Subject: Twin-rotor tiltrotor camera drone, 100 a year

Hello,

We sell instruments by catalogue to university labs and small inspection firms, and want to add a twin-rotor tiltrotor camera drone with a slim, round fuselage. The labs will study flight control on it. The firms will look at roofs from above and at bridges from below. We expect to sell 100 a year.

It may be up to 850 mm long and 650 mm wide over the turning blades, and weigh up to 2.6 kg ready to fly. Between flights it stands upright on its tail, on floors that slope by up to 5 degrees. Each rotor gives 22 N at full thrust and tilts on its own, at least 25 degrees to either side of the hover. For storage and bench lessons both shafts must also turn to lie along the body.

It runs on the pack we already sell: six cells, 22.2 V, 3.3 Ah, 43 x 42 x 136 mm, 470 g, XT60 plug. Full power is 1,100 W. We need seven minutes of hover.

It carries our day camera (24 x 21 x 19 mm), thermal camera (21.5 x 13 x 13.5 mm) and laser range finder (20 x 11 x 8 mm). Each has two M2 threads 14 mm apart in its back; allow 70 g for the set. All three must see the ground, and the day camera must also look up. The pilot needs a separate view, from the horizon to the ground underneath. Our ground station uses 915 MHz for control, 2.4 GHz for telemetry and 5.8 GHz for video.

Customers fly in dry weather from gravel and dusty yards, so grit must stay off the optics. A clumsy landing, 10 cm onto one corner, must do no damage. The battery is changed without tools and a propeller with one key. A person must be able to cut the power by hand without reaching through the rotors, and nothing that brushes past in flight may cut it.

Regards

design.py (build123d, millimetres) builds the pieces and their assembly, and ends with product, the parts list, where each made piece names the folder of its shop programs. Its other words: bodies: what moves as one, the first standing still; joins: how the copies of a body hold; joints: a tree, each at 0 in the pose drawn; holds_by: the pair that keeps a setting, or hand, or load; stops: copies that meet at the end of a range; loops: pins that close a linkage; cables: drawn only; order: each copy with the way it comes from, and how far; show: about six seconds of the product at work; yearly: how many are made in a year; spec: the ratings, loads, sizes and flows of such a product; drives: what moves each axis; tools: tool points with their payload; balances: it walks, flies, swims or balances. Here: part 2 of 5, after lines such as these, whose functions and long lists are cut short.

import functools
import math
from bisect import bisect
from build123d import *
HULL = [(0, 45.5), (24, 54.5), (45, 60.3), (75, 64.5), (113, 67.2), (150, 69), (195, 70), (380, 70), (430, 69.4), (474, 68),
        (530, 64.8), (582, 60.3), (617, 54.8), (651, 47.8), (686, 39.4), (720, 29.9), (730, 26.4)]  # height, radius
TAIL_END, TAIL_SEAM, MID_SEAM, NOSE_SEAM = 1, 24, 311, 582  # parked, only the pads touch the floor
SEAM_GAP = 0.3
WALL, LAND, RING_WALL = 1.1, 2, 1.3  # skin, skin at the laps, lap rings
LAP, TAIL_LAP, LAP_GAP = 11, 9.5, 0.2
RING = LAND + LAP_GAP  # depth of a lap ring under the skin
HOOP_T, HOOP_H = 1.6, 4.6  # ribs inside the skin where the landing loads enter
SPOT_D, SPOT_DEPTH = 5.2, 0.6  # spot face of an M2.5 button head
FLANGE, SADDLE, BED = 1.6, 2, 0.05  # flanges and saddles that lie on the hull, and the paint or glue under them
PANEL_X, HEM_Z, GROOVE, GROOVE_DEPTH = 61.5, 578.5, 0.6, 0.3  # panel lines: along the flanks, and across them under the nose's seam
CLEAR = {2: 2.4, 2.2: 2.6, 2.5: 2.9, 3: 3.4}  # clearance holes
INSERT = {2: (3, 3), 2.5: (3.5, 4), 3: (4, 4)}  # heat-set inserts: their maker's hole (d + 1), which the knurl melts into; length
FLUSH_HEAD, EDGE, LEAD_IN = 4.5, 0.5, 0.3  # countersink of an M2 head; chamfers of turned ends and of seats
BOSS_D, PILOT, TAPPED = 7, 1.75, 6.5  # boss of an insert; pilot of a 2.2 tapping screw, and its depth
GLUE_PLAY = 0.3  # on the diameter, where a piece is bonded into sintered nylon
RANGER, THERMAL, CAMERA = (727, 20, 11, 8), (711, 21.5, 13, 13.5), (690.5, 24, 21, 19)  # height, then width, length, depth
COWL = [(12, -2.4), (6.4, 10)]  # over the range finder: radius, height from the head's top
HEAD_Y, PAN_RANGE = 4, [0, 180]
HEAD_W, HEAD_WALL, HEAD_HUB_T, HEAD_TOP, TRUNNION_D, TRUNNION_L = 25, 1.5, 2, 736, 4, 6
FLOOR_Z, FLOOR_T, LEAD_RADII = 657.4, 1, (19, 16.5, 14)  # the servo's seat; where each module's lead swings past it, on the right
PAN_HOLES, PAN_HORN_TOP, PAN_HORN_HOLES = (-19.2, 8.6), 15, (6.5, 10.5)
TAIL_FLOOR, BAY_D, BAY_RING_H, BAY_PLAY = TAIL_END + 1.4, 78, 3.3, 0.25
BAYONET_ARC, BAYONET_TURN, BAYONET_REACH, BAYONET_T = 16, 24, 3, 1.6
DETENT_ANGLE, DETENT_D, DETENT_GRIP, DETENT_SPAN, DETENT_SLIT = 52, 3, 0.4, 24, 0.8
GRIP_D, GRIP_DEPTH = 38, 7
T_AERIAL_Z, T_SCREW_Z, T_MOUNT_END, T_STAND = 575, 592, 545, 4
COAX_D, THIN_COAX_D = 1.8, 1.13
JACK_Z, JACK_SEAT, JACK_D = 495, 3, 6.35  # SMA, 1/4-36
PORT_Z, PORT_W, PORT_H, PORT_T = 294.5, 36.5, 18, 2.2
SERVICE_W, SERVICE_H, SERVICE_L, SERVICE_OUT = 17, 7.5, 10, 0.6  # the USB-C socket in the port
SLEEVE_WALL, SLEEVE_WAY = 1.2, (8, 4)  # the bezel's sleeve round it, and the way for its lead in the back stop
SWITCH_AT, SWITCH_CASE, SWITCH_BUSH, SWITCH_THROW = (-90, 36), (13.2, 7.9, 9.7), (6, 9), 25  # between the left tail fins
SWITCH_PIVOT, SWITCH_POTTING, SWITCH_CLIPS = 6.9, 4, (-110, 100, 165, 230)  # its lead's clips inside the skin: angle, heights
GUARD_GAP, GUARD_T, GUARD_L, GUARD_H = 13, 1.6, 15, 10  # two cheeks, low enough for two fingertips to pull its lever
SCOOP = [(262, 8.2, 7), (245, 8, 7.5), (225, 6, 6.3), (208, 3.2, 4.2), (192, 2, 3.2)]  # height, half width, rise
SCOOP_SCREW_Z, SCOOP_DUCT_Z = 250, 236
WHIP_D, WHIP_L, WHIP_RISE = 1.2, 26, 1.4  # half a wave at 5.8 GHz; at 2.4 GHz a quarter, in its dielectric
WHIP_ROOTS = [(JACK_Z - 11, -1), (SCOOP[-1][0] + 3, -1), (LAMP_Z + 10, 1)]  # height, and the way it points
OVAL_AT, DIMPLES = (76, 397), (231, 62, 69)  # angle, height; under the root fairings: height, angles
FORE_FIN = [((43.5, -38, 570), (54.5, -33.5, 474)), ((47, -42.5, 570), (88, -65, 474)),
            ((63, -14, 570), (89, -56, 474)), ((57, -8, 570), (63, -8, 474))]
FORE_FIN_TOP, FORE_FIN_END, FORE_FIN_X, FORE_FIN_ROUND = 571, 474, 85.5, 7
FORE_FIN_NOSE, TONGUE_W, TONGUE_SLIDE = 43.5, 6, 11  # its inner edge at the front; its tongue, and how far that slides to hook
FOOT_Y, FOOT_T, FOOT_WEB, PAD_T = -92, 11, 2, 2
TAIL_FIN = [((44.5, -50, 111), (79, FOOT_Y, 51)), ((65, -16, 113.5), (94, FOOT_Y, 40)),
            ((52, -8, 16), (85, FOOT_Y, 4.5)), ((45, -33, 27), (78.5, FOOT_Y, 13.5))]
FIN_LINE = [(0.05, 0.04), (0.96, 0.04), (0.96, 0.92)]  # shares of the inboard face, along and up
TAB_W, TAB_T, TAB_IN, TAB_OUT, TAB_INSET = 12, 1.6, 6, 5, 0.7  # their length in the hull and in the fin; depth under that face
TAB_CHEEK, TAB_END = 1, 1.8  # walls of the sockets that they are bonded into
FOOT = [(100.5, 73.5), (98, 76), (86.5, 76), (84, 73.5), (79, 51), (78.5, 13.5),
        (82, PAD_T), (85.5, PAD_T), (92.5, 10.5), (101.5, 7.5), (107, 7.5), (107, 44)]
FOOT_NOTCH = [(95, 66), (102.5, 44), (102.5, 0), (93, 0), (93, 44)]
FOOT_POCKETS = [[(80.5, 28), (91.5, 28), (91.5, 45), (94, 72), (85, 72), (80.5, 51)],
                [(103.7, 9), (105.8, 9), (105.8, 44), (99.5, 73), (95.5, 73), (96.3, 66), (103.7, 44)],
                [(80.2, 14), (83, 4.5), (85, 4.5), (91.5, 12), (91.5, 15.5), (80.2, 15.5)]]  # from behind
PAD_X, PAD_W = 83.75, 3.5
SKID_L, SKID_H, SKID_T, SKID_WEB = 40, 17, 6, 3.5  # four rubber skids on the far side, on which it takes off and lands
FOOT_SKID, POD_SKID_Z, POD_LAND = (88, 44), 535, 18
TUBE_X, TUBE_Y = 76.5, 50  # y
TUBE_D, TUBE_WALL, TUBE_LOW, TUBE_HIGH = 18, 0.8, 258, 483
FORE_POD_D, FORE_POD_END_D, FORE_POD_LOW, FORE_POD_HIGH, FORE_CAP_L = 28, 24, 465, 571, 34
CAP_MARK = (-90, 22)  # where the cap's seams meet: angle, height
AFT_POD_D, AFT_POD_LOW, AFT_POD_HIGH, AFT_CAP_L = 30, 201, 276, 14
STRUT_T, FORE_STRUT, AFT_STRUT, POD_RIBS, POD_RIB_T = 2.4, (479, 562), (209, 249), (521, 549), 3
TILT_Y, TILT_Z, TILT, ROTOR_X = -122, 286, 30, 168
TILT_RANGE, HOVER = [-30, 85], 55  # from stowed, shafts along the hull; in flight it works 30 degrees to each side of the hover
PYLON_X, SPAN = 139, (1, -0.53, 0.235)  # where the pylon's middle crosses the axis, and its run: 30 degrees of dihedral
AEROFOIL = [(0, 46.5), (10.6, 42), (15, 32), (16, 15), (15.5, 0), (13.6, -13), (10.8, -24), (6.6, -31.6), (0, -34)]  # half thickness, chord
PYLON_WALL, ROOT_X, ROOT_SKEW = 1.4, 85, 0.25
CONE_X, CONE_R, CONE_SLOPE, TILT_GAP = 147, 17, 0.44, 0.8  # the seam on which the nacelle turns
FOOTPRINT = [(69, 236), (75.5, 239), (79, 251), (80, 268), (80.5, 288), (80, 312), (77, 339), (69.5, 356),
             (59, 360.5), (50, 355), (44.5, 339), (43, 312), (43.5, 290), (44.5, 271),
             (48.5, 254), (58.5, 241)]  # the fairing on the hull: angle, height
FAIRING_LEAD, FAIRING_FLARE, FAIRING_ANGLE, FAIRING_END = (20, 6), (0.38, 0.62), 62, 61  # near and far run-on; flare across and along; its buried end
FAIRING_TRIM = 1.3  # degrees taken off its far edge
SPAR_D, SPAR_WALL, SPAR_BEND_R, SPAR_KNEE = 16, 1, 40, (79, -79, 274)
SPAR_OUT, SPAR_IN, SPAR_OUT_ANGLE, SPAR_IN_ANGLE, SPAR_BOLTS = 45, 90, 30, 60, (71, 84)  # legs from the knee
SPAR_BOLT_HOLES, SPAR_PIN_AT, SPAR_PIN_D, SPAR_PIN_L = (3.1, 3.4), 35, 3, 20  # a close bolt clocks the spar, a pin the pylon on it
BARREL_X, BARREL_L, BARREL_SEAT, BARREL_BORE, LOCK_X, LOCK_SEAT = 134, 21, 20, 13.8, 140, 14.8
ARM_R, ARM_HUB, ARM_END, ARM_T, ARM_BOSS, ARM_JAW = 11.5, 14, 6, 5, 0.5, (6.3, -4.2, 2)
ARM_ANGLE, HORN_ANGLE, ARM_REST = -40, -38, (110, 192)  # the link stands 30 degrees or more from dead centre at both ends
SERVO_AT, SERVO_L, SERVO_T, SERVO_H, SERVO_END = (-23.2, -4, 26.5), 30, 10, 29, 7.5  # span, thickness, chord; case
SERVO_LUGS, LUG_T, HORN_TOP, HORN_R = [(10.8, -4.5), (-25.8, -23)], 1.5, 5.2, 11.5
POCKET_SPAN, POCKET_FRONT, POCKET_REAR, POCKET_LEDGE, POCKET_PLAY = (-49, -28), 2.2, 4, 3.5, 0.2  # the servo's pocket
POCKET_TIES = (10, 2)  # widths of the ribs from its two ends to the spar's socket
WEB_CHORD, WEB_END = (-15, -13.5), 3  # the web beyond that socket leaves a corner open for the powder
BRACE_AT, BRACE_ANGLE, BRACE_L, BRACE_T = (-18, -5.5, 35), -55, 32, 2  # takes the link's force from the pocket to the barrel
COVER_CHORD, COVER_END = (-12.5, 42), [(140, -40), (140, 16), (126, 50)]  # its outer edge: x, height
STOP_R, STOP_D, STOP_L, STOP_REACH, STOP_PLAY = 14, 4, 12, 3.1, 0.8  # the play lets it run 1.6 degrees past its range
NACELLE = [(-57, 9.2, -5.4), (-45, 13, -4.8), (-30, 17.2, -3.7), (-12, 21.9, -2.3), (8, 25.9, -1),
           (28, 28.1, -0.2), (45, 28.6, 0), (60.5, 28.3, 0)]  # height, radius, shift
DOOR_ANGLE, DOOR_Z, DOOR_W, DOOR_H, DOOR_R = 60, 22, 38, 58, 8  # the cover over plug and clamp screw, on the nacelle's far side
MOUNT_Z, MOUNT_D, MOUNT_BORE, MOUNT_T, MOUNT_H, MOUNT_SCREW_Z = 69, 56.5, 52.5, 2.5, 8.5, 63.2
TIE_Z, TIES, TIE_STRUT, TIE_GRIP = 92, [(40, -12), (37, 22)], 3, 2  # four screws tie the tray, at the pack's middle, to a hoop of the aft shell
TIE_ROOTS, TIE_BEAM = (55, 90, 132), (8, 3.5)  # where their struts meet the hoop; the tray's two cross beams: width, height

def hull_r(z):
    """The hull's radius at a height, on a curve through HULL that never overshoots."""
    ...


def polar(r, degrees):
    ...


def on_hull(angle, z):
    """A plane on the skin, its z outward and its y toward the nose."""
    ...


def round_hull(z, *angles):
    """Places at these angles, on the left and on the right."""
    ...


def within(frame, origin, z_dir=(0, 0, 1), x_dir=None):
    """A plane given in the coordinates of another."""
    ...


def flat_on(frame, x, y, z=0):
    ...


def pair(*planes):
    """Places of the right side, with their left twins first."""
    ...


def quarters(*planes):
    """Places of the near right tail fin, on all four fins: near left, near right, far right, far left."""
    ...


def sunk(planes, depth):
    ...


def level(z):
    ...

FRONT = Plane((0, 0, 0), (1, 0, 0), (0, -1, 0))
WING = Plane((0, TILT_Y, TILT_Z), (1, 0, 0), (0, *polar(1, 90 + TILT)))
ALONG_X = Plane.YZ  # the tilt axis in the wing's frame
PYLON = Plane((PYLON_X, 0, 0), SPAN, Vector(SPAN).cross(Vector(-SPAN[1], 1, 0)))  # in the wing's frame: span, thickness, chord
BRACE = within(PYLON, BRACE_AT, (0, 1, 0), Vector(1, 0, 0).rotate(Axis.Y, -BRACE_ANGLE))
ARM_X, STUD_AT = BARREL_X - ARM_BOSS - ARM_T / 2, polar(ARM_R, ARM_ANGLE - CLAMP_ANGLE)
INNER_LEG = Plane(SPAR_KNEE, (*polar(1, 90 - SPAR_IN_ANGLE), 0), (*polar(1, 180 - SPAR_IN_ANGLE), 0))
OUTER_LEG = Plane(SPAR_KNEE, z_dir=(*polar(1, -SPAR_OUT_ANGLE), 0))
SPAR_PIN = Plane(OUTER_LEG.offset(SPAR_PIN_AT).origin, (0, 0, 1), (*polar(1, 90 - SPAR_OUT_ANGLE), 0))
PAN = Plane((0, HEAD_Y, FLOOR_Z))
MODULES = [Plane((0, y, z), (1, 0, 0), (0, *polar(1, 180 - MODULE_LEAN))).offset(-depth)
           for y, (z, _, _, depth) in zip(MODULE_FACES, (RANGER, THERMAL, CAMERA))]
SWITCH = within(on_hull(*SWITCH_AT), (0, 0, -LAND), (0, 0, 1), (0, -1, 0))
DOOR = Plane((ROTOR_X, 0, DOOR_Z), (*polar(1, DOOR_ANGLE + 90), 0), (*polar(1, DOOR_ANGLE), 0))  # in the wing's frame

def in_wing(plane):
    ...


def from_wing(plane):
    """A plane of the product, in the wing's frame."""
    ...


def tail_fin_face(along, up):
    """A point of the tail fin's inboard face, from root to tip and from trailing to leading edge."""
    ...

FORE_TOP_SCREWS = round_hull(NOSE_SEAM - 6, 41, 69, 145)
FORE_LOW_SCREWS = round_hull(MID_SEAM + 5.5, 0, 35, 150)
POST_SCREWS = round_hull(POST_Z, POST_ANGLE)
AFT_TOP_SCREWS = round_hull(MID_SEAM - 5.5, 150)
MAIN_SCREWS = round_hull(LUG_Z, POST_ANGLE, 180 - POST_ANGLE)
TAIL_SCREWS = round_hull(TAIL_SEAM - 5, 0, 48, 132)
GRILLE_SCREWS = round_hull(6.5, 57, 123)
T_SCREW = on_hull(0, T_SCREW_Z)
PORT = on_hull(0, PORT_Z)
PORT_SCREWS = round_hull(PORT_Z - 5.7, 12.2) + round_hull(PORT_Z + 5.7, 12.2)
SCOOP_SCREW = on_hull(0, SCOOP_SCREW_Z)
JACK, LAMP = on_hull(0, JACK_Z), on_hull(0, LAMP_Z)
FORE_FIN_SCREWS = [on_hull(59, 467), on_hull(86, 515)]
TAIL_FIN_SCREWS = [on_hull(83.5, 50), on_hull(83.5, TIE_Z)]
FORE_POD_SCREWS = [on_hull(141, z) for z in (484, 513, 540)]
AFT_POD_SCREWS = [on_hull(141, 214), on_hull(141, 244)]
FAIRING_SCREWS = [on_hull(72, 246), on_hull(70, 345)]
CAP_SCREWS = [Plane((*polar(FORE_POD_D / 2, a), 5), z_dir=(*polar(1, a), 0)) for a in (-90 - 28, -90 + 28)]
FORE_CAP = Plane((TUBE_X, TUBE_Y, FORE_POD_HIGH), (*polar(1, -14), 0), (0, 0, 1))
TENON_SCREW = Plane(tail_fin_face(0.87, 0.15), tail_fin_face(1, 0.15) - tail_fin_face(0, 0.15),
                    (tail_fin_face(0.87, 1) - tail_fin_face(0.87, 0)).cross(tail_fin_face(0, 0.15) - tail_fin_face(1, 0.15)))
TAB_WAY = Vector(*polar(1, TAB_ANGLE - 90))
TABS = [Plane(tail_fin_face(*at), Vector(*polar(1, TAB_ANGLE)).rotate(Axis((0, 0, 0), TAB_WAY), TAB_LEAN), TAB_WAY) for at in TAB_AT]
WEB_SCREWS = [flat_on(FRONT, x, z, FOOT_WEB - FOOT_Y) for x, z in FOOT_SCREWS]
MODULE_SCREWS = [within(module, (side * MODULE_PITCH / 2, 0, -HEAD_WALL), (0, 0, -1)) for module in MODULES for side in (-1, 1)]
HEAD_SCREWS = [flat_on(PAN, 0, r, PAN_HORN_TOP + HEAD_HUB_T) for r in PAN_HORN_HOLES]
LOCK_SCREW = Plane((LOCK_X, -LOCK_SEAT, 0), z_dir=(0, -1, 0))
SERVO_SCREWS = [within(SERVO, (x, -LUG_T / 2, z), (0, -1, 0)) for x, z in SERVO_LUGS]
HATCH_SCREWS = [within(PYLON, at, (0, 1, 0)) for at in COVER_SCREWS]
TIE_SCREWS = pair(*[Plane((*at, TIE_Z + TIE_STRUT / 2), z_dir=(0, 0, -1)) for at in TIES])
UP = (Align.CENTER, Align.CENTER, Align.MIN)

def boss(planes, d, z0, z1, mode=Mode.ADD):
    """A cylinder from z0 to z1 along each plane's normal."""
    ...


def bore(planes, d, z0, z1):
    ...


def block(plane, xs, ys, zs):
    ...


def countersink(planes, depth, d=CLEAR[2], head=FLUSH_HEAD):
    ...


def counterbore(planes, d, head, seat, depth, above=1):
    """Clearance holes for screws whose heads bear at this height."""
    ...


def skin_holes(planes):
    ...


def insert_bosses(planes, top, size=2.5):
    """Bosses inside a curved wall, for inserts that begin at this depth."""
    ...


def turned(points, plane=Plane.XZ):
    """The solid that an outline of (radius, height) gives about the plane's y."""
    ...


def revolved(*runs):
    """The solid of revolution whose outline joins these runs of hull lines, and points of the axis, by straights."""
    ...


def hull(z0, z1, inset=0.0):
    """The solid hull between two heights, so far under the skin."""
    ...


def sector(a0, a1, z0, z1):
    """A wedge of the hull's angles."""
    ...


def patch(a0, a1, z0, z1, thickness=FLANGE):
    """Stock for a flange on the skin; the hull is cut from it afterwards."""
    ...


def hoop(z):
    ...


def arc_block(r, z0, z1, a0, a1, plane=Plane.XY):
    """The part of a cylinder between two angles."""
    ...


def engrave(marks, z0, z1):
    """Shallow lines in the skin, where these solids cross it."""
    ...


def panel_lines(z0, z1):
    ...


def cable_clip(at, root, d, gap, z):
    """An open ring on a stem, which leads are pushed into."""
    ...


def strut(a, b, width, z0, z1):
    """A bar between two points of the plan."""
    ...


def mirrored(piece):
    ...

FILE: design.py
def make_camera_head():
    """A stepped back with a seat for each module, between a hub on the servo's horn and a trunnion in the nose's tip."""
    hub, back = PAN.offset(PAN_HORN_TOP), HEAD_Y + 1.5
    ranger, thermal, camera = MODULES
    steps = [camera.from_local_coords((0, y, 0)) for y in (-CAMERA[2] / 2 - 2, CAMERA[2] / 2 + 1.5)]
    for module, top in ((thermal, THERMAL[2] / 2 + 2), (ranger, RANGER[2] / 2 + 4)):
        steps += [module.from_local_coords((0, y, 0)) for y in (module.to_local_coords(steps[-1]).Y, top)]
    front, rear = ([(p.Y, p.Z) for p in (step + (camera.y_dir - camera.z_dir) * t for step in steps)] for t in (0, HEAD_WALL))
    with BuildPart() as head:
        with BuildSketch(Plane.YZ):
            Polygon(*front, *rear[::-1], align=None)
        extrude(amount=HEAD_W / 2, both=True)
        with BuildSketch(*(Plane.YZ.offset(side * (HEAD_W - WALL) / 2) for side in (-1, 1))):  # cheeks
            Polygon(*front, (back, front[-1][1]), (back, front[0][1]), align=None)
        extrude(amount=WALL / 2, both=True)
        add(block(Plane.XY, (-HEAD_W / 2, HEAD_W / 2), (front[-1][0], back), (HEAD_TOP - 2.5, HEAD_TOP)))
        add([block(hub, (-HEAD_W / 2, HEAD_W / 2), (front[0][0] - HEAD_Y - 1, 2), (0, HEAD_HUB_T)),
             block(hub, (-4.5, 4.5), (0, LEAD_RADII[0] + 2), (0, HEAD_HUB_T))])
        add(block(hub, (-2.4, 2.4), (LEAD_RADII[2] - 1, LEAD_RADII[0] + 3), (0, HEAD_HUB_T)), mode=Mode.SUBTRACT)  # a fork for the leads
        add(turned([(0, -2.5), (4, -2.5), (4, 0), (TRUNNION_D / 2, 0), (TRUNNION_D / 2, TRUNNION_L - 0.8),
                    (TRUNNION_D / 2 - 0.8, TRUNNION_L), (0, TRUNNION_L)], flat_on(FRONT, 0, HEAD_TOP, -HEAD_Y)))
        foot, crown = ((r, HEAD_TOP + z) for r, z in COWL)
        cowl = turned([foot, crown, (crown[0] - WALL, crown[1]), (foot[0] - 1.3 * WALL, foot[1])], flat_on(FRONT, 0, 0, -HEAD_Y))
        add(cowl.split(FRONT.offset(-back), Keep.TOP))  # it hides the trunnion
        bore([hub], 3.8, 0, 1.2)  # centres on the horn's screw
        bore(HEAD_SCREWS, CLEAR[2], -HEAD_HUB_T, 0)
        bore(MODULE_SCREWS, CLEAR[2], -HEAD_WALL, 0)
        bore(MODULES, 7, -HEAD_WALL, 0)  # for the plugs
    return head.part


def whip_way(k):
    """The slot by which a whip's coax comes out through the skin."""
    z, way = WHIP_ROOTS[k]
    return block(on_hull(0, z), (-0.9, 0.9), sorted((0, -5 * way)), (-3, WHIP_RISE + 0.75))


def dipole_way():
    """The groove and slot for the dipole's coax, wide enough for its U.FL plug."""
    return block(JACK, (-1.2, 1.2), (6, 13.5), (-3, 2.2)) + block(JACK, (-1.8, 1.8), (5.5, 10.5), (-3, 2.2))


def make_forward_shell():
    low, high = MID_SEAM + SEAM_GAP / 2, NOSE_SEAM - SEAM_GAP / 2
    with BuildPart() as shell:
        add(revolved((low, high, 0), (high, high - LAP, LAND), (high - LAP - 1, low + LAP + 1, WALL), (low + LAP, low, LAND)))
        oval = lambda p, a, b, reach: Solid.extrude(Face(Wire(Edge.make_ellipse(a, b, p.offset(-reach)))), p.z_dir * 2 * reach)
        ovals = [oval(p, 4, 5.5, 1) - oval(p, 3.3, 4.8, 2) for p in round_hull(OVAL_AT[1], OVAL_AT[0])]
        engrave(panel_lines(364, 462) + ovals, 360, 466)
        engrave([block(Plane.XY, (-GROOVE / 2, GROOVE / 2), (-75, -55), (low, MID_SEAM + 4))], low - 1, MID_SEAM + 5)
        engrave([sector(side * 74, side * 106, HEM_Z - GROOVE / 4, HEM_Z + GROOVE / 4) for side in (-1, 1)], HEM_Z - 2, HEM_Z + 2)
        add([hoop(p.origin.Z) & arc_block(HULL[6][1], low, high, 15, 165) for p in FORE_POD_SCREWS[1:]])
        bore(round_hull(OVAL_AT[1] - 8.5, OVAL_AT[0]), 1.8, -2, 1)  # static ports of the barometer
        boss(POST_SCREWS + pair(FORE_FIN_SCREWS[0]), 9, -LAND, -0.6)
        heel, half = FORE_FIN_END - FORE_FIN_SCREWS[0].origin.Z, TONGUE_W / 2 + 0.55  # slots for the fore fins' tongues
        slot = block(FORE_FIN_SCREWS[0], (-half, half), (heel + 0.1, heel + TONGUE_SLIDE + 3.5), (-3, 1))
        add([slot, slot.mirror(Plane.YZ)], mode=Mode.SUBTRACT)
        boss([JACK], 13, -LAND, -0.7)
        skin_holes(FORE_TOP_SCREWS + FORE_LOW_SCREWS + POST_SCREWS + pair(FORE_FIN_SCREWS[0]))
        insert_bosses(pair(FORE_FIN_SCREWS[1], *FORE_POD_SCREWS, FAIRING_SCREWS[1]), 0)
        bore([JACK], JACK_D + 0.25, -3, 1)
        add([dipole_way(), whip_way(0)], mode=Mode.SUBTRACT)
        with BuildSketch(*sunk(round_hull(412, 158, 173) + round_hull(436, 158, 173), 3)):  # cooling air for the speed controllers
            SlotOverall(16, 4, rotation=90)
        extrude(amount=5, mode=Mode.SUBTRACT)
    return shell.part


def switch_clip(z):
    return polar(hull_r(z) - HOOP_H - 2, SWITCH_CLIPS[0] - 90)


def port_sleeve(grow, z0, z1):
    """The room of the USB socket, grown on all four sides."""
    return block(PORT, *((-size / 2 - grow, size / 2 + grow) for size in (SERVICE_W, SERVICE_H)), (z0, z1))


def fin_tab(seat, side=0.0, end=0.0):
    """A tail fin's tab, grown at its sides and ends."""
    return block(seat, (TAB_INSET - side, TAB_INSET + TAB_T + side), (-TAB_W / 2 - end, TAB_W / 2 + end), (-TAB_IN, TAB_OUT))


def on_all_fins(solids):
    """Solids of the near right tail fin, at all four fins."""
    near = solids + [solid.mirror(Plane.YZ) for solid in solids]
    return near + [solid.mirror(Plane.XZ) for solid in near]


def make_aft_shell():
    low, high = TAIL_SEAM + SEAM_GAP / 2, MID_SEAM - SEAM_GAP / 2
    with BuildPart() as shell:
        add(revolved((low, high, 0), (high, high - LAP, LAND), (high - LAP - 1, low + 4, WALL),
                     (low + 2, TAIL_SEAM - TAIL_LAP, RING + RING_WALL),
                     (TAIL_SEAM - TAIL_LAP, low, RING)))  # it ends in a spigot for the tail cap
        engrave(panel_lines(114, 240) + [block(Plane.XY, (-GROOVE / 2, GROOVE / 2), (-75, -55), (72, 166))], 68, 244)
        bore(round_hull(*DIMPLES), 2, -GROOVE_DEPTH, 1)
        add(hoop(TIE_Z))
        roots, ties = [polar(hull_r(TIE_Z) - HOOP_H / 2 - 0.5, a - 90) for a in TIE_ROOTS], (TIE_Z - TIE_STRUT / 2, TIE_Z + TIE_STRUT / 2)
        truss = [strut(at, root, TIE_STRUT, *ties) for k, at in enumerate(TIES) for root in roots[k:k + 2]]  # to the battery tray
        add(truss + [bar.mirror(Plane.YZ) for bar in truss])
        boss(TIE_SCREWS, BOSS_D, 0, TIE_STRUT)
        counterbore(TIE_SCREWS, 2.5, SPOT_D, TIE_GRIP, 1, TIE_STRUT)
        play = GLUE_PLAY / 2  # sockets for the tail fins' tabs, one against the spigot and one against the hoop
        add(on_all_fins([fin_tab(seat, play + TAB_CHEEK, play + TAB_END) & hull(low, 100, WALL / 2) for seat in TABS]))
        add(on_all_fins([fin_tab(seat, play, play) for seat in TABS]), mode=Mode.SUBTRACT)
        boss(MAIN_SCREWS, 9, -LAND, -0.6)
        add(block(SWITCH, *((-size / 2 - 1.2, size / 2 + 1.2) for size in SWITCH_CASE[:2]), (-1.5, LAND)))  # its seat
        add(block(SWITCH, *((-size / 2 - 0.2, size / 2 + 0.2) for size in SWITCH_CASE[:2]), (-2, 0)), mode=Mode.SUBTRACT)
        bore([SWITCH], SWITCH_BUSH[0] + 0.25, -1, LAND + 1)
        with BuildSketch(*(within(SWITCH, (0, y, 0), (0, -1, 0), (1, 0, 0)) for y in (-GUARD_GAP / 2, GUARD_GAP / 2 + GUARD_T))):  # its guard
            with Locations((0, LAND - 1.2)):
                Rectangle(GUARD_L, GUARD_H, align=(Align.CENTER, Align.MIN))
            fillet(vertices().group_by(Axis.Y)[-1], GUARD_L / 3)
        extrude(amount=GUARD_T)
        for z in SWITCH_CLIPS[1:]:
            cable_clip(switch_clip(z), polar(hull_r(z) - WALL / 2, SWITCH_CLIPS[0] - 90), 2.4, 0.8, z)
        boss(PORT_SCREWS[:2], 6, -LAND, -0.6)
        skin_holes(AFT_TOP_SCREWS + MAIN_SCREWS)
        insert_bosses(TAIL_SCREWS, RING)
        insert_bosses(quarters(*TAIL_FIN_SCREWS) + pair(*AFT_POD_SCREWS, FAIRING_SCREWS[0]), 0)
        insert_bosses([SCOOP_SCREW], 0, 2)
        bore(PORT_SCREWS, CLEAR[2], -3, 1)
        add(port_sleeve(SLEEVE_WALL + 0.5, -4, 1), mode=Mode.SUBTRACT)
        bore([on_hull(0, SCOOP_DUCT_Z)], 9, -3, 1)
        bore([LAMP], 6.2, -3, 1)
        add([whip_way(1), whip_way(2)], mode=Mode.SUBTRACT)
        with BuildSketch(*[Plane(p.origin + Vector(0, 0, 9), (0, 0, 1), p.z_dir) for p in pair(INNER_LEG.offset(25))]):  # spar and wires
            SlotOverall(36, SPAR_D + 2)
        extrude(amount=35, mode=Mode.SUBTRACT)
    return shell.part


def bayonet(z0, z1, turned_from, turned_to, play=0.0):
    """The four lugs of the hatch, or the room that they sweep as it is turned back from shut."""
    ends = (BAYONET_TURN - BAYONET_ARC) / 2 - turned_to - 2 * play, (BAYONET_TURN + BAYONET_ARC) / 2 - turned_from + 2 * play
    return [arc_block(BAY_D / 2 + BAYONET_REACH + play, z0, z1, a + ends[0], a + ends[1]) for a in range(0, 360, 90)]


def detents(turn):
    """The hatch's two pips, turned back from shut."""
    return [Plane((*polar(BAY_D / 2 + DETENT_GRIP - DETENT_D / 2, a), 0), (*polar(1, a), 0), (0, 0, 1))
            for a in (DETENT_ANGLE - turn, DETENT_ANGLE - turn + 180)]


def make_tail_cap():
    high, lap = TAIL_SEAM - SEAM_GAP / 2, TAIL_SEAM - TAIL_LAP
    with BuildPart() as cap:
        add(hull(TAIL_END, high))
        fillet(cap.edges().group_by(Axis.Z)[0], 2)
        with BuildPart(mode=Mode.SUBTRACT):  # it is thick only at the lap and under its screws
            add(revolved((TAIL_FLOOR, lap - 1, WALL), (lap, high + 1, LAND), high + 1, TAIL_FLOOR))
            bore(GRILLE_SCREWS, BOSS_D + 1, -LAND, 0)
        bore([Plane.XY], BAY_D, 0, TAIL_FLOOR)
        add(bayonet(0, TAIL_FLOOR, BAYONET_TURN, BAYONET_TURN, BAY_PLAY), mode=Mode.SUBTRACT)
        bore(detents(BAYONET_TURN), DETENT_D + 2 * BAY_PLAY, 0, TAIL_FLOOR)
        skin_holes(TAIL_SCREWS + GRILLE_SCREWS)
    return cap.part


def make_hatch_ring():
    """With the cap's floor it forms the bayonet's four pockets."""
    top = TAIL_FLOOR + BAY_RING_H
    with BuildPart() as ring:
        boss([Plane.XY], BAY_D + 2 * (BAYONET_REACH + BAY_PLAY + 1), TAIL_FLOOR, top)
        boss(GRILLE_SCREWS, BOSS_D, -RING - 5, -RING)
        add(hull(TAIL_FLOOR, 16, RING), mode=Mode.INTERSECT)
        bore([Plane.XY], BAY_D, 0, 16)
        add(bayonet(0, TAIL_FLOOR + BAYONET_T + BAY_PLAY, 0, BAYONET_TURN, BAY_PLAY), mode=Mode.SUBTRACT)
        bore(detents(BAYONET_TURN), DETENT_D + 2 * BAY_PLAY, 0, top)
        bore(detents(0), DETENT_D + 0.1, TAIL_FLOOR + DETENT_SLIT, top)  # the pips snap in here
        bore(GRILLE_SCREWS, INSERT[2.5][0], -RING - 5.2, 0)
    return ring.part


def make_tail_grille():
    """The battery's hatch, turned by a bar in a dish, and the cooling air's way out."""
    rim, top, dish = BAY_D / 2 - BAY_PLAY, TAIL_FLOOR + BAY_RING_H, TAIL_END + GRIP_DEPTH
    with BuildPart() as grille:
        add(bayonet(TAIL_FLOOR, TAIL_FLOOR + BAYONET_T, 0, 0))
        boss([Plane.XY], 2 * rim, TAIL_END, top)
        boss(detents(0), DETENT_D, TAIL_FLOOR + DETENT_SLIT, top)
        bore([Plane.XY], 2 * (rim - RING_WALL), TAIL_FLOOR, top)
        for pip in detents(0):  # a slit frees the rim under each pip, so that it springs
            add(block(pip, (-5, 3), (-DETENT_SPAN / 2, DETENT_SPAN / 2), (TAIL_FLOOR, TAIL_FLOOR + DETENT_SLIT)), mode=Mode.SUBTRACT)
        with BuildSketch(level(TAIL_END)):
            Circle(rim - 3)
            with GridLocations(7, 0, 11, 1):
                Rectangle(2, BAY_D, mode=Mode.SUBTRACT)
            Rectangle(BAY_D, 2.5, mode=Mode.SUBTRACT)
            Circle(GRIP_D / 2 + 1.5, mode=Mode.SUBTRACT)
        extrude(amount=TAIL_FLOOR - TAIL_END, mode=Mode.SUBTRACT)
        add(turned([(0, TAIL_END), (GRIP_D / 2 + 1.2, TAIL_END), (GRIP_D / 2 - 2, dish + 0.9), (0, dish + 0.9)]))
        add(turned([(0, TAIL_END), (GRIP_D / 2, TAIL_END), (GRIP_D / 2 - 2.8, dish), (0, dish)])
            - block(Plane.XY, (-GRIP_D, GRIP_D), (-1.25, 1.25), (0, dish)), mode=Mode.SUBTRACT)
    return grille.part


# ---- Fins and feet
def wedge(edges, planes, radius, inset=0.0):
    """A ruled solid with four long edges, between two planes."""
    outlines = []
    for plane in planes:
        corners = [plane.to_local_coords(Axis(a, Vector(b) - Vector(a)).intersect(plane)) for a, b in edges]
        with BuildSketch(plane) as outline:
            Polygon(*[(c.X, c.Y) for c in corners], align=None)
            if inset:
                offset(amount=-inset, kind=Kind.INTERSECTION)
            fillet(outline.vertices(), radius)
        outlines.append(outline.sketch.face().outer_wire())
    return Solid.make_loft(outlines, ruled=True)


@functools.cache
def make_right_fore_fin():
    with BuildPart() as fin:
        add(wedge(FORE_FIN, [level(FORE_FIN_END), level(FORE_FIN_TOP)], 1.5))
        with BuildSketch(FRONT):  # its outline from the front
            Polygon((FORE_FIN_NOSE, FORE_FIN_TOP + 0.5), (FORE_FIN_NOSE, FORE_FIN_END - 1),
                    (FORE_FIN_X, FORE_FIN_END - 1), (FORE_FIN_X, FORE_FIN_TOP - 8), align=None)
            fillet(vertices().sort_by(Axis.Y)[-1], FORE_FIN_ROUND)
        extrude(amount=100, mode=Mode.INTERSECT)
        add(patch(72, 90, 509, 521))
        room = wedge(FORE_FIN, [level(FORE_FIN_END + WALL), level(FORE_FIN_TOP - 22)], 0.5, WALL + 0.1)
        add(room.split(Plane.YZ.offset(FORE_FIN_X - WALL), Keep.BOTTOM), mode=Mode.SUBTRACT)
        add(hull(455, 578, -BED), mode=Mode.SUBTRACT)
        bore(FORE_FIN_SCREWS[1:], CLEAR[2.5], -1, 3)
        seat, heel = FORE_FIN_SCREWS[0], FORE_FIN_END - FORE_FIN_SCREWS[0].origin.Z  # a tongue hooks under the skin
        add([block(seat, (-TONGUE_W / 2, TONGUE_W / 2), (0, heel + 3), (-RING - 2, -RING)),
             block(seat, (-TONGUE_W / 2, TONGUE_W / 2), (heel + 0.4, heel + 3), (-RING - 2, 1.5))])
        boss([seat], TONGUE_W + 0.5, -RING - 4.8, -RING)
        bore([seat], INSERT[2.5][0], -RING - 5, 0)
    return fin.part


def make_left_fore_fin():
    return mirrored(make_right_fore_fin())


def tenon(play):
    return block(TENON_SCREW, (-4 - play, 16), (-4 - play, 4 + play), (-6.2 - 2 * play, -1.6))


def fin_lines():
    """The panel line on the tail fin's inboard face, along its trailing edge and its tip."""
    corners = [tail_fin_face(*at) for at in FIN_LINE]
    lines = [(Plane(a, b - a, (b - a).cross(TENON_SCREW.z_dir).cross(b - a)), (b - a).length) for a, b in zip(corners, corners[1:])]
    return [block(plane, (0, length), (-GROOVE / 2, GROOVE / 2), (-1, 1)) for plane, length in lines]

@functools.cache
def make_right_tail_fin():
    root = Plane((*polar(38, -45), 0), z_dir=(*polar(1, -45), 0))
    tip = FRONT.offset(-FOOT_Y)
    with BuildPart() as fin:
        add(wedge(TAIL_FIN, [root, tip], 1.6))
        add([line - wedge(TAIL_FIN, [root.offset(-1), tip.offset(0.5)], 1.3, GROOVE_DEPTH) for line in fin_lines()], mode=Mode.SUBTRACT)
        add(patch(68, 89, 44, 98))
        with BuildSketch(tip):  # lug for the foot's two screws
            Polygon((86, 13), (101.5, 13.5), (101.5, 45), (86, 45), align=None)
        extrude(amount=-2)
        boss(WEB_SCREWS, 6, -FOOT_WEB - 6, -FOOT_WEB - 1)
        add(wedge(TAIL_FIN, [root.offset(-1), tip.offset(0.5)], 0.5, WALL + 0.15), mode=Mode.SUBTRACT)
        add(hull(TAIL_SEAM - 1, 160, -BED), mode=Mode.SUBTRACT)
        bore([Plane.XY], 2 * hull_r(TAIL_SEAM) + 0.6, 0, TAIL_SEAM + 2)  # the tail cap comes off past it
        for seat in TABS:  # a landing lifts the inboard wall off the skin; the tabs hold it, with their glue in shear
            tab = fin_tab(seat)
            add(tab.chamfer(LEAD_IN, None, tab.faces().sort_by(Axis(seat.origin, TAB_WAY))[0].edges()))
        boss([TENON_SCREW], 6, -2, -0.6)
        add(tenon(0.2), mode=Mode.SUBTRACT)
        bore(TAIL_FIN_SCREWS, CLEAR[2.5], -1, 3)
        bore(WEB_SCREWS, PILOT, -9, 0)
        bore([TENON_SCREW], CLEAR[2.2], -2, 1)
        bore([TENON_SCREW], 4.6, 0, 2)
    return fin.part


def make_left_tail_fin():
    return mirrored(make_right_tail_fin())


@functools.cache
def make_right_foot():
    back = FRONT.offset(-FOOT_Y)
    with BuildPart() as foot:
        with BuildSketch(back):
            Polygon(*FOOT, align=None)
        extrude(amount=FOOT_T, dir=back.z_dir)
        chamfer(foot.faces().sort_by(Axis.Y)[0].edges(), 1.2)
        with BuildSketch(back.offset(FOOT_WEB)):
            Polygon(*FOOT_NOTCH, align=None)
        extrude(amount=FOOT_T, dir=back.z_dir, mode=Mode.SUBTRACT)
        with BuildSketch(back):
            for pocket in FOOT_POCKETS:
                Polygon(*pocket, align=None)
        extrude(amount=FOOT_T - 2, dir=back.z_dir, mode=Mode.SUBTRACT)
        add(tenon(0).split(back.offset(1), Keep.BOTTOM))
        bore(WEB_SCREWS, CLEAR[2.2], -3, 1)
        bore([TENON_SCREW], PILOT, -7, 0)
    return foot.part


def make_left_foot():
    return mirrored(make_right_foot())


def make_foot_pad():
    with BuildPart() as pad:
        with BuildSketch():
            RectangleRounded(PAD_W, FOOT_T - 1.4, 1)
        extrude(amount=PAD_T)
    return pad.part


def make_landing_skid():
    slot = (SKID_L - 3 * SKID_WEB) / 2 - 1
    with BuildPart() as skid:
        with BuildSketch():
            Rectangle(SKID_L, SKID_H, align=(Align.CENTER, Align.MIN))
            fillet(vertices().group_by(Axis.Y)[-1], SKID_H / 2)
            fillet(vertices().group_by(Axis.Y)[0], 0.5)
            with Locations(*[(side * (slot + SKID_WEB) / 2, SKID_H / 2) for side in (-1, 1)]):  # so that it gives some 8 mm
                SlotOverall(slot, SKID_H - 2 * SKID_WEB, mode=Mode.SUBTRACT)
        extrude(amount=SKID_T)
    return skid.part


# ---- Side tubes
def pod(ds, low, high, closed, screws, stand):
    """A pod with a socket for the tube at its closed end, on a strut and a saddle."""
    axis, side = Plane((TUBE_X, TUBE_Y, 0)), flat_on(FRONT, TUBE_X, 0, -TUBE_Y)
    radial = Plane((0, 0, 0), (TUBE_X, TUBE_Y, 0), (0, 0, 1))
    top = closed == high
    with BuildPart() as shell:
        add(turned([(0, low), (ds[0] / 2, low), (ds[1] / 2, high), (0, high)], side))
        fillet(shell.edges().group_by(Axis.Z)[-1 if top else 0], 3.5 if top else 2)
        add([block(radial, (55, math.hypot(TUBE_X, TUBE_Y)), (-STRUT_T / 2, STRUT_T / 2), stand), patch(118, 145, *stand, SADDLE)])
        add(hull(stand[0] - 3, stand[1] + 3, -BED), mode=Mode.SUBTRACT)
        z0, z1 = (low - 1, high - 2.5) if top else (low + 2.5, high + 1)
        add(turned([(0, z0), (ds[0] / 2 - WALL, z0), (ds[1] / 2 - WALL, z1), (0, z1)], side), mode=Mode.SUBTRACT)
        seat = (TUBE_LOW, high + 1) if top else (low - 1, TUBE_HIGH)
        boss([axis], TUBE_D + 2.8 if top else ds[0] - 1, *((TUBE_LOW - 1.2, high - 1) if top else (low + 2, TUBE_HIGH + 1.2)))
        bore([axis], TUBE_D + GLUE_PLAY, *seat)
        bore([axis], TUBE_D - 3, low, high)
        counterbore(screws, 2.5, SPOT_D, FLANGE, 1, SADDLE)
    return shell.part


@functools.cache
def make_right_fore_pod():
    screws, axis = [within(FORE_CAP, p.origin, p.z_dir) for p in CAP_SCREWS], Plane((TUBE_X, TUBE_Y, 0))
    with BuildPart() as fore:
        add(pod((FORE_POD_END_D, FORE_POD_D), FORE_POD_LOW, FORE_POD_HIGH - SEAM_GAP, FORE_POD_LOW, FORE_POD_SCREWS, FORE_STRUT))
        with BuildPart():  # a land for the skid, and two ribs that take its load across the pod to the saddle
            add(block(axis, (-SKID_T / 2 - 0.5, SKID_T / 2 + 0.5), (FORE_POD_END_D / 2, POD_LAND),
                      (POD_SKID_Z - SKID_L / 2 - 1, POD_SKID_Z + SKID_L / 2 + 1)))
            for z in POD_RIBS:
                with BuildSketch(level(z)):
                    Polygon((TUBE_X, TUBE_Y), polar(58, 54), polar(58, 33), align=None)
                    with Locations((TUBE_X, TUBE_Y)):
                        Circle(FORE_POD_END_D / 2 + (FORE_POD_D - FORE_POD_END_D) / 2 * (z - FORE_POD_LOW) / (FORE_POD_HIGH - FORE_POD_LOW) - 0.5)
                        Circle(6, mode=Mode.SUBTRACT)
                extrude(amount=POD_RIB_T / 2, both=True)
            add(hull(*FORE_STRUT, -SADDLE / 2), mode=Mode.SUBTRACT)
        boss([FORE_CAP], FORE_POD_D - 1, -2.5, -SEAM_GAP)
        boss([FORE_CAP], FORE_POD_D - 3.6, -1, 9)  # spigot for the cap
        bore([FORE_CAP], FORE_POD_D - 6, -3, 10)
        insert_bosses(screws, 1.8, 2)
    return fore.part


def make_left_fore_pod():
    return mirrored(make_right_fore_pod())


@functools.cache
def make_right_aft_pod():
    with BuildPart() as aft:
        add(pod((AFT_POD_D, AFT_POD_D), AFT_POD_LOW, AFT_POD_HIGH, AFT_POD_HIGH, AFT_POD_SCREWS, AFT_STRUT))
        with BuildSketch(flat_on(FRONT, TUBE_X + AFT_POD_D / 2, 0, -TUBE_Y)):  # strake
            Polygon((-0.6, 252), (11, 261.5), (11, 264), (-0.6, 271), align=None)
        extrude(amount=1.2, both=True)
        add(turned([(AFT_POD_D / 2 - GROOVE_DEPTH, 237.2), (16, 237.2), (16, 237.8), (AFT_POD_D / 2 - GROOVE_DEPTH, 237.8)],
                   flat_on(FRONT, TUBE_X, 0, -TUBE_Y)), mode=Mode.SUBTRACT)
    return aft.part


def make_left_aft_pod():
    return mirrored(make_right_aft_pod())


def dome_cap(d, length, radius, wall):
    with BuildPart() as cap:
        Cylinder(d / 2, length, align=UP)
        fillet(cap.edges().group_by(Axis.Z)[-1], radius)
        offset(amount=-wall, openings=cap.faces().sort_by(Axis.Z)[0])
    return cap.part


def make_fore_pod_cap():
    with BuildPart() as cap:
        add(dome_cap(FORE_POD_D, FORE_CAP_L, 10, WALL))
        boss([Plane.XY], FORE_POD_D - 1, 0, 9)
        bore([Plane.XY], FORE_POD_D - 3.2, -1, 10)
        front, r = within(Plane.XY, (0, 0, 0), (0, 0, 1), (*polar(1, CAP_MARK[0]), 0)), FORE_POD_D / 2 - GROOVE_DEPTH
        add([turned([(r, CAP_MARK[1] - GROOVE / 2), (r + 1, CAP_MARK[1] - GROOVE / 2), (r + 1, CAP_MARK[1] + GROOVE / 2), (r, CAP_MARK[1] + GROOVE / 2)]),
             block(front, (r, r + 1), (-GROOVE / 2, GROOVE / 2), (0, CAP_MARK[1]))], mode=Mode.SUBTRACT)  # seams
        bore([within(front, (r, 0, CAP_MARK[1] - 0.5), (1, 0, 0))], 1.6, -2, 1)  # vent
        countersink(CAP_SCREWS, 3)
    return cap.part


def make_aft_pod_cap():
    with BuildPart() as cap:
        add(dome_cap(AFT_POD_D, AFT_CAP_L, 10.5, WALL))
        boss([Plane.XY], AFT_POD_D - 1, 0, 2)
        boss([Plane.XY], AFT_POD_D - 2 * WALL - 0.3, -6, 1)
        bore([Plane.XY], AFT_POD_D - 4 * WALL - 0.3, -7, 3)
    return cap.part


def make_side_tube():
    with BuildPart() as tube:
        Cylinder(TUBE_D / 2, TUBE_HIGH - TUBE_LOW, align=UP)
        bore([Plane.XY], TUBE_D - 2 * TUBE_WALL, 0, TUBE_HIGH)
    return tube.part


# ---- Fittings on the centre line
T_SEAT = on_hull(0, T_AERIAL_Z).offset(T_STAND)
WHIPS = [within(on_hull(0, z), (0, 0, WHIP_RISE), (0, way, 0)) for z, way in WHIP_ROOTS]
BOOT = [on_hull(0, T_MOUNT_END).offset(1.1).origin, T_SEAT.from_local_coords((0, -4.25, 1.6))]  # the coax inside the mount


def make_aerial_mount():
    skin = on_hull(0, T_AERIAL_Z)
    top, end = T_SCREW_Z - T_AERIAL_Z, T_MOUNT_END - T_AERIAL_Z
    with BuildPart() as mount:
        with BuildSketch(skin.offset(-3)):
            Polygon((-3.4, top), (-3.4, 4.5), (-4.2, 4.5), (-4.2, -5), (-2, end),
                    (2, end), (4.2, -5), (4.2, 4.5), (3.4, 4.5), (3.4, top), align=None)
            with Locations((0, top)):
                Circle(3.7)
        extrude(amount=7 + T_STAND)
        with BuildSketch(within(skin, (0, 0, 0), (1, 0, 0), (0, 1, 0))):
            Polygon((top + 5, -4), (top + 5, 1.4), (top - 5, 2.2), (4.4, T_STAND + 1), (4.4, T_STAND),
                    (-4.4, T_STAND), (-4.4, T_STAND + 3.8), (end - 1, 2.6), (end - 1, -4), align=None)
        extrude(amount=6, both=True, mode=Mode.INTERSECT)
        add(hull(535, 605, -BED), mode=Mode.SUBTRACT)
        way, half = Plane(BOOT[0], (1, 0, 0), BOOT[1] - BOOT[0]), COAX_D / 2 + 0.2  # the coax is laid in from underneath
        bore([way], 2 * half, -2, (BOOT[1] - BOOT[0]).length + 0.3)
        add(block(way, (-half, half), (0, 9), (-2, (BOOT[1] - BOOT[0]).length + 0.3)), mode=Mode.SUBTRACT)
        bore([T_SCREW], SPOT_D, FLANGE - 0.2, 5)
        bore([T_SCREW], CLEAR[2.5], -1, 3)
    return mount.part


def teardrop(plane, rows, rise):
    """A streamlined pod along the skin, through rows of (along, radius)."""
    with BuildPart() as drop:
        with BuildSketch(plane.offset(rise)):
            with BuildLine():
                Spline(*[(r, y) for y, r in rows])
                Polyline((rows[-1][1], rows[-1][0]), (0, rows[-1][0]), (0, rows[0][0]), (rows[0][1], rows[0][0]))
            make_face()
        revolve(axis=Axis(plane.offset(rise).origin, plane.y_dir))
    return drop.part


def make_jack_fairing():
    with BuildPart() as fairing:
        add(teardrop(JACK, [(-17, 2), (-11, 2.5), (-6, 4.4), (0, 5.3), (5, 4.4), (9, 3), (13, 2.6)], 0.9))
        add(hull(470, 515, -BED), mode=Mode.SUBTRACT)
        bore([JACK], 14, JACK_SEAT, 8)
        bore([JACK], JACK_D + 0.25, -2, 8)
        bore([WHIPS[0]], WHIP_D + GLUE_PLAY, 0, 8)
        add([dipole_way(), whip_way(0)], mode=Mode.SUBTRACT)
    return fairing.part


def make_lamp_fairing():
    with BuildPart() as fairing:
        add(teardrop(LAMP, [(-5.5, 2.2), (-3.5, 3.9), (1, 4.4), (5, 3.6), (8.5, 2.5), (14, 2.2)], 0.8))
        boss([within(LAMP, (0, 0, 0.4), (0, -1, 0))], 2.2, 4, 10.5)  # the rod down to the seam
        add(hull(20, 56, -BED), mode=Mode.SUBTRACT)
        bore([LAMP], 5 + GLUE_PLAY, -2, 8)
        bore([WHIPS[2]], WHIP_D + GLUE_PLAY, 0, 7)
        add(whip_way(2), mode=Mode.SUBTRACT)
    return fairing.part


def make_air_scoop():
    def sections(rows, wall):
        return [Face(Wire(Edge.make_ellipse(w - wall, h - wall + 1, Plane((0, 1 - hull_r(z), z))))) for z, w, h in rows]

    with BuildPart() as scoop:
        loft(sections(SCOOP, 0))
        with BuildPart(mode=Mode.SUBTRACT):
            loft(sections([(SCOOP[0][0] + 1, *SCOOP[0][1:]), *SCOOP[1:4]], 1))
            add(block(SCOOP_SCREW, (-10, 10), (SCOOP_DUCT_Z + 5 - SCOOP_SCREW_Z, 20), (-12, 1.2)), mode=Mode.SUBTRACT)  # floor
        with BuildSketch(within(SCOOP_SCREW, (0, 0, 0), (1, 0, 0), (0, 1, 0))):  # raked mouth
            Polygon((14, 1.6), (11, 1.6), (-4.5, 8), (14, 8), align=None)
        extrude(amount=10, both=True, mode=Mode.SUBTRACT)
        z, w, h = SCOOP[3]  # the seam at which the aerial's boot begins
        with BuildSketch(Plane((0, 1 - hull_r(z), z - GROOVE))):
            Ellipse(w + 1, h + 2)
            Ellipse(w - GROOVE_DEPTH, h + 1 - GROOVE_DEPTH, mode=Mode.SUBTRACT)
        extrude(amount=GROOVE / 1.5, mode=Mode.SUBTRACT)
        add(hull(185, 270, -BED), mode=Mode.SUBTRACT)
        bore([SCOOP_SCREW], 4.2, 1.2, 9)
        bore([SCOOP_SCREW], CLEAR[2], -1, 2)
        bore([WHIPS[1]], WHIP_D + GLUE_PLAY, 0, 6)
        add(whip_way(1), mode=Mode.SUBTRACT)
    return scoop.part


def make_port_bezel():
    with BuildPart() as bezel:
        with BuildSketch(PORT.offset(-4)):
            RectangleRounded(PORT_W, PORT_H, 2.2)
        extrude(amount=8)
        add(hull(280, 310, -PORT_T), mode=Mode.INTERSECT)
        add(hull(278, 311, -BED), mode=Mode.SUBTRACT)
        stop = SERVICE_OUT - SERVICE_L  # the socket is bonded into a sleeve as deep as itself, against a back stop
        add(port_sleeve(SLEEVE_WALL + GLUE_PLAY / 2, stop - SLEEVE_WALL, SERVICE_OUT))
        add([port_sleeve(GLUE_PLAY / 2, stop, PORT_T + 1), block(PORT, *((-size / 2, size / 2) for size in SLEEVE_WAY), (stop - 2, 0))],
            mode=Mode.SUBTRACT)
        with BuildSketch(PORT.offset(PORT_T - 1.2)):  # the lip round the opening
            RectangleRounded(SERVICE_W + 2, SERVICE_H + 2, 1)
        extrude(amount=2, mode=Mode.SUBTRACT)
        bore([flat_on(PORT, 0, side * (PORT_H / 2 - 2)) for side in (-1, 1)], 1.3, PORT_T - 0.6, 4)
        bore(PORT_SCREWS, 4.1, 1, 4)
        bore(PORT_SCREWS, CLEAR[2], -1, 2)
    return bezel.part


# ---- Root fairings, pylons and nacelles
def aerofoil(wall=0.0):
    """Points round the pylon's section, from its trailing edge, so far under the skin."""
    ring = AEROFOIL[::-1] + [(-u, v) for u, v in AEROFOIL[1:-1]]
    normals = [Vector(b[1] - a[1], a[0] - b[0]).normalized() for a, _, b in neighbours(ring)]
    return [(u - 1.13 * wall * n.X, v - wall * n.Y) for (u, v), n in zip(ring, normals)]


def section(points):
    """The far and the near curve through an aerofoil's points; all are spaced alike, so that they loft without twist."""
    steps = [math.dist(a, b) for a, b in zip(AEROFOIL[::-1], AEROFOIL[-2::-1])]
    marks, p, n = [sum(steps[:k]) for k in range(len(steps) + 1)], [Vector(v) for v in points], len(steps)
    trail, lead = (p[1] - p[-1]) * (0.53 / steps[0]), (p[n + 1] - p[n - 1]) * (0.54 / steps[-1])
    return Wire([Edge.make_spline(p[:n + 1], [trail, lead], parameters=marks, scale=False),
                 Edge.make_spline(p[n:] + p[:1], [lead, trail], parameters=[marks[-1] - m for m in marks[::-1]], scale=False)])


def on_span(x, u, v):
    return Vector(PYLON_X, u, v) + Vector(SPAN) * (x - PYLON_X)


@functools.cache
def pylon_bar(wall):
    return Solid.make_loft([section([on_span(x, u, v) for u, v in aerofoil(wall)]) for x in (70, 155)], ruled=True)


def inboard(shift):
    """All that lies inboard of the tilt seam, shifted along the axis."""
    x = CONE_X + shift
    return turned([(0, 60), (90, 60), (90, x - CONE_SLOPE * (90 - CONE_R)), (CONE_R, x), (0, x)], Plane((0, 0, 0), (0, 1, 0), (0, 0, -1)))


def root_point(u, v, shift=0.0):
    return on_span(ROOT_X + shift + ROOT_SKEW * u, u, v)


ROOT = Plane(root_point(0, 0), z_dir=(root_point(1, 0) - root_point(0, 0)).cross(Vector(0, 0, 1)))


def neighbours(ring):
    return zip(ring[-1:] + ring, ring, ring[1:] + ring[:1])


def skinned(rings):
    """The solid of Bezier patches that four rings of control points give; the first and the last ring are flat."""
    gaps = [math.dist(p, q) for _, p, q in neighbours(aerofoil())]
    spans = []
    for ring in rings:
        ways = [((p - a) * (h / g) + (b - p) * (g / h)) / (g + h) for (a, p, b), (g, h, _) in zip(neighbours(ring), neighbours(gaps))]
        spans.append([[p, p + v * (h / 3), q - w * (h / 3), q] for (_, p, q), (_, v, w), h in zip(neighbours(ring), neighbours(ways), gaps)])
    ends = [Face(Wire([Edge.make_bezier(*span) for span in spans[k]])) for k in (0, -1)]
    return Solid(Shell([Face.make_bezier_surface(list(net)) for net in zip(*spans)] + ends)).fix()


def fairing_body(wall, skirt):
    """Curves that run on from the pylon's section and flare out onto the hull; so deep under the skin at the pylon, and in the flare."""
    run, end, thick = in_wing(PYLON).x_dir, Vector(*polar(1, FAIRING_ANGLE - 90)), max(u for u, v in AEROFOIL)
    root = lambda inset, shift: [WING.from_local_coords(root_point(u, v, shift)) for u, v in aerofoil(inset)]
    buried = lambda p, way, depth: p + way * ((FAIRING_END - depth - p.dot(end)) / way.dot(end))
    starts, feet = root(0, -SEAM_GAP), [on_hull(*at).origin for at in FOOTPRINT]
    leads = [p - run * ((FAIRING_LEAD[0] * (thick - u) + FAIRING_LEAD[1] * (thick + u)) / (2 * thick)) for p, (u, _) in zip(starts, aerofoil())]
    flares = [Vector(*(c * FAIRING_FLARE[axis == "z"] for c, axis in zip(lead - foot, "xyz"))) for lead, foot in zip(leads, feet)]
    knees, ends = [foot + flare for foot, flare in zip(feet, flares)], [buried(foot, flare, 0) for foot, flare in zip(feet, flares)]
    under = lambda ring, before, after, depth: [p + (b - a).cross(q - o).normalized() * (1.1 * depth)
                                                for (a, p, b), o, q in zip(neighbours(ring), before, after)]
    return skinned([root(wall, 0.4 if wall else -SEAM_GAP), under(leads, starts, knees, wall), under(knees, leads, ends, skirt),
                    [buried(p, flare, skirt / 2) for p, flare in zip(under(ends, knees, ends, skirt), flares)]])


@functools.cache
def make_right_root_fairing():
    with BuildPart() as fairing:
        add(fairing_body(0, 0))
        with BuildPart(mode=Mode.SUBTRACT):
            add(fairing_body(PYLON_WALL, WALL))
            bore(FAIRING_SCREWS, 8, -3, 14)
        bore([Plane.XY], 2 * (hull_r(MID_SEAM) + BED), 200, 400)
        with BuildSketch(Plane.YZ):  # on the far side it ends in a small step, not a knife edge
            with BuildLine():
                edge = Spline([(on_hull(angle - FAIRING_TRIM, z).origin.Y, z) for angle, z in FOOTPRINT[:8]])
                Polyline(edge @ 1, edge @ 1 + (0, 10), (0, 370), (0, 225), edge @ 0 - (0, 10), edge @ 0)
            make_face()
        extrude(amount=100, mode=Mode.SUBTRACT)
        bore(FAIRING_SCREWS, SPOT_D, FLANGE, 25)
        bore(FAIRING_SCREWS, CLEAR[2.5], -1, 3)
    return fairing.part


def make_left_root_fairing():
    return mirrored(make_right_root_fairing())


def hatch(play):
    """The room of the cover over the servo, on the pylon's far face."""
    end = Face(Wire.make_polygon([(x + play, -30, z) for x, z in ((60, -40), *COVER_END, (60, COVER_END[-1][1]))]))
    return block(PYLON, (-80, 20), (2, 20), (COVER_CHORD[0] - play, COVER_CHORD[1] + play)) & Solid.extrude(end, (0, 90, 0))


def servo_pocket():
    """Two walls as high as the servo's lugs, each with a ledge under the case, and the ribs that tie them to spar and barrel."""
    (inner, outer), walls = POCKET_SPAN, (-20, SERVO_AT[1] - LUG_T / 2)
    front, rear = SERVO_AT[2] + SERVO_END + POCKET_PLAY, SERVO_AT[2] + SERVO_END - SERVO_L - POCKET_PLAY
    with BuildPart() as pocket:
        add(block(PYLON, POCKET_SPAN, walls, (rear - POCKET_REAR, rear + POCKET_LEDGE)))
        add([block(PYLON, tie, walls, (WEB_CHORD[1], rear)) for tie in ((inner, inner + POCKET_TIES[0]), (outer - POCKET_TIES[1], outer))])
        add(block(PYLON, POCKET_SPAN, walls, (front - POCKET_LEDGE, front)))
        add(block(PYLON, (inner, 20), walls, (front, front + POCKET_FRONT)))  # runs on to the pylon's end wall
        add(block(BRACE, (0, BRACE_L), (-BRACE_T / 2, BRACE_T / 2), (-20, 0)))
        boss(SERVO_SCREWS, 6.5, -16, -LUG_T)
        add(block(PYLON, (SERVO_AT[0] - SERVO_H, SERVO_AT[0]), (SERVO_AT[1] - SERVO_T / 2, 0), (rear, front)), mode=Mode.SUBTRACT)
    return pocket.part


@functools.cache
def make_right_pylon():
    spar, pin = from_wing(OUTER_LEG), from_wing(SPAR_PIN)
    with BuildPart() as pylon:
        add(pylon_bar(0) & inboard(0))
        with BuildPart(mode=Mode.SUBTRACT):  # the room inside, less what stands in it
            add(pylon_bar(PYLON_WALL) & inboard(-1.6))
            bore([ALONG_X], BARREL_SEAT + 4.6, BARREL_X + 0.5, CONE_X)
            rest = arc_block(BARREL_SEAT / 2 + 3, ARM_X - ARM_T / 2, BARREL_X + 1, *ARM_REST, ALONG_X)  # the arm waits here for the shaft
            add(rest, mode=Mode.SUBTRACT)
            bore([ALONG_X], 2 * (STOP_R + STOP_D), CONE_X - STOP_REACH - 2.1, CONE_X)
            bore([LOCK_SCREW], 8, -6, 6)
            bore([spar], SPAR_D + 4.6, SPAR_OUT - 22, SPAR_OUT + 2)  # socket of the spar, on two ribs and a web
            add([*(block(PYLON, (x, x + 2), (-20, 20), (-25, -4)) for x in (-49, -30)), block(PYLON, (-49, -28), (-20, 20), (-21, -11))],
                mode=Mode.SUBTRACT)
            add(block(PYLON, (POCKET_SPAN[1], WEB_END), (-20, 20), WEB_CHORD), mode=Mode.SUBTRACT)
            add(servo_pocket(), mode=Mode.SUBTRACT)
            bore(HATCH_SCREWS[:1], 5.2, -10, 2)
            bore(HATCH_SCREWS[1:], 5.2, -30, 2)
        add(hatch(0.25) - pylon_bar(PYLON_WALL + BED), mode=Mode.SUBTRACT)
        split(bisect_by=ROOT, keep=Keep.TOP)
        bore([ALONG_X], BARREL_SEAT, BARREL_X, CONE_X + 1)  # milled to size
        bore([ALONG_X], ARM_HUB + 1, ARM_X - ARM_T / 2, BARREL_X)
        with Locations(ALONG_X.offset(CONE_X - 0.5)):
            Cone(BARREL_SEAT / 2, BARREL_SEAT / 2 + 1, 1, align=UP, mode=Mode.SUBTRACT)
        with BuildSketch(ALONG_X.offset(CONE_X + 1)):  # the stop pin's slot
            SlotArc(Edge.make_circle(STOP_R, start_angle=90 + TILT_RANGE[0], end_angle=90 + TILT_RANGE[1]), STOP_D + STOP_PLAY)
        extrude(amount=-STOP_REACH - 1.5, mode=Mode.SUBTRACT)
        bore([LOCK_SCREW], CLEAR[3], -7, 0)
        bore([LOCK_SCREW], 6.2, 0, 8)
        bore([spar], SPAR_D + 0.25, 0, SPAR_OUT + 0.5)
        with Locations(spar.offset(1)):
            Cone(SPAR_D / 2 + 1.2, SPAR_D / 2, 11, rotation=(0, 0, 37), align=UP, mode=Mode.SUBTRACT)  # flared for the bend
        bore([pin], SPAR_PIN_D, -SPAR_PIN_L / 2 - 1, SPAR_PIN_L)  # drilled to size, from the barrel's seat
        bore(SERVO_SCREWS, INSERT[2.5][0], -6.6, 0)
        bore(HATCH_SCREWS, PILOT, -7.5, 0)
        bore([Plane(on_span(ROOT_X + 5, -2, AEROFOIL[0][1]))], 1.8, -3, 2)  # vent
    return pylon.part


def make_left_pylon():
    return mirrored(make_right_pylon())


@functools.cache
def make_right_pylon_cover():
    with BuildPart() as cover:
        add(pylon_bar(0) & hatch(0))
        add(pylon_bar(PYLON_WALL), mode=Mode.SUBTRACT)
        split(bisect_by=ROOT, keep=Keep.TOP)
        bore(HATCH_SCREWS, 4.6, 0, 3)
        bore(HATCH_SCREWS, CLEAR[2.2], -3, 1)
    return cover.part


def make_left_pylon_cover():
    return mirrored(make_right_pylon_cover())


def bulb(wall):
    return Solid.make_loft([Wire.make_circle(r - wall, Plane((ROTOR_X + dx, 0, z))) for z, r, dx in NACELLE])


def doorway(grow):
    """The prism of the nacelle's cover, grown all round."""
    with BuildSketch(DOOR) as outline:
        RectangleRounded(DOOR_W + 2 * grow, DOOR_H + 2 * grow, DOOR_R + grow)
    return Solid.extrude(outline.sketch.face(), DOOR.z_dir * MOUNT_D)


def nacelle_body(wall):
    """The pod and the stub that carries on the pylon's section, in the wing's frame."""
    stub = [(126, 0, 1), (134, 0, 1), (142, 0, 1), (150, 1.6, 0.98), (158, 6.5, 0.9),
            (166, 12.5, 0.72)]  # x, back toward the pod's middle, thickness
    return bulb(wall) + Solid.make_loft([section([on_span(x, u * k + back, v - 0.45 * back) for u, v in aerofoil(wall)]) for x, back, k in stub])
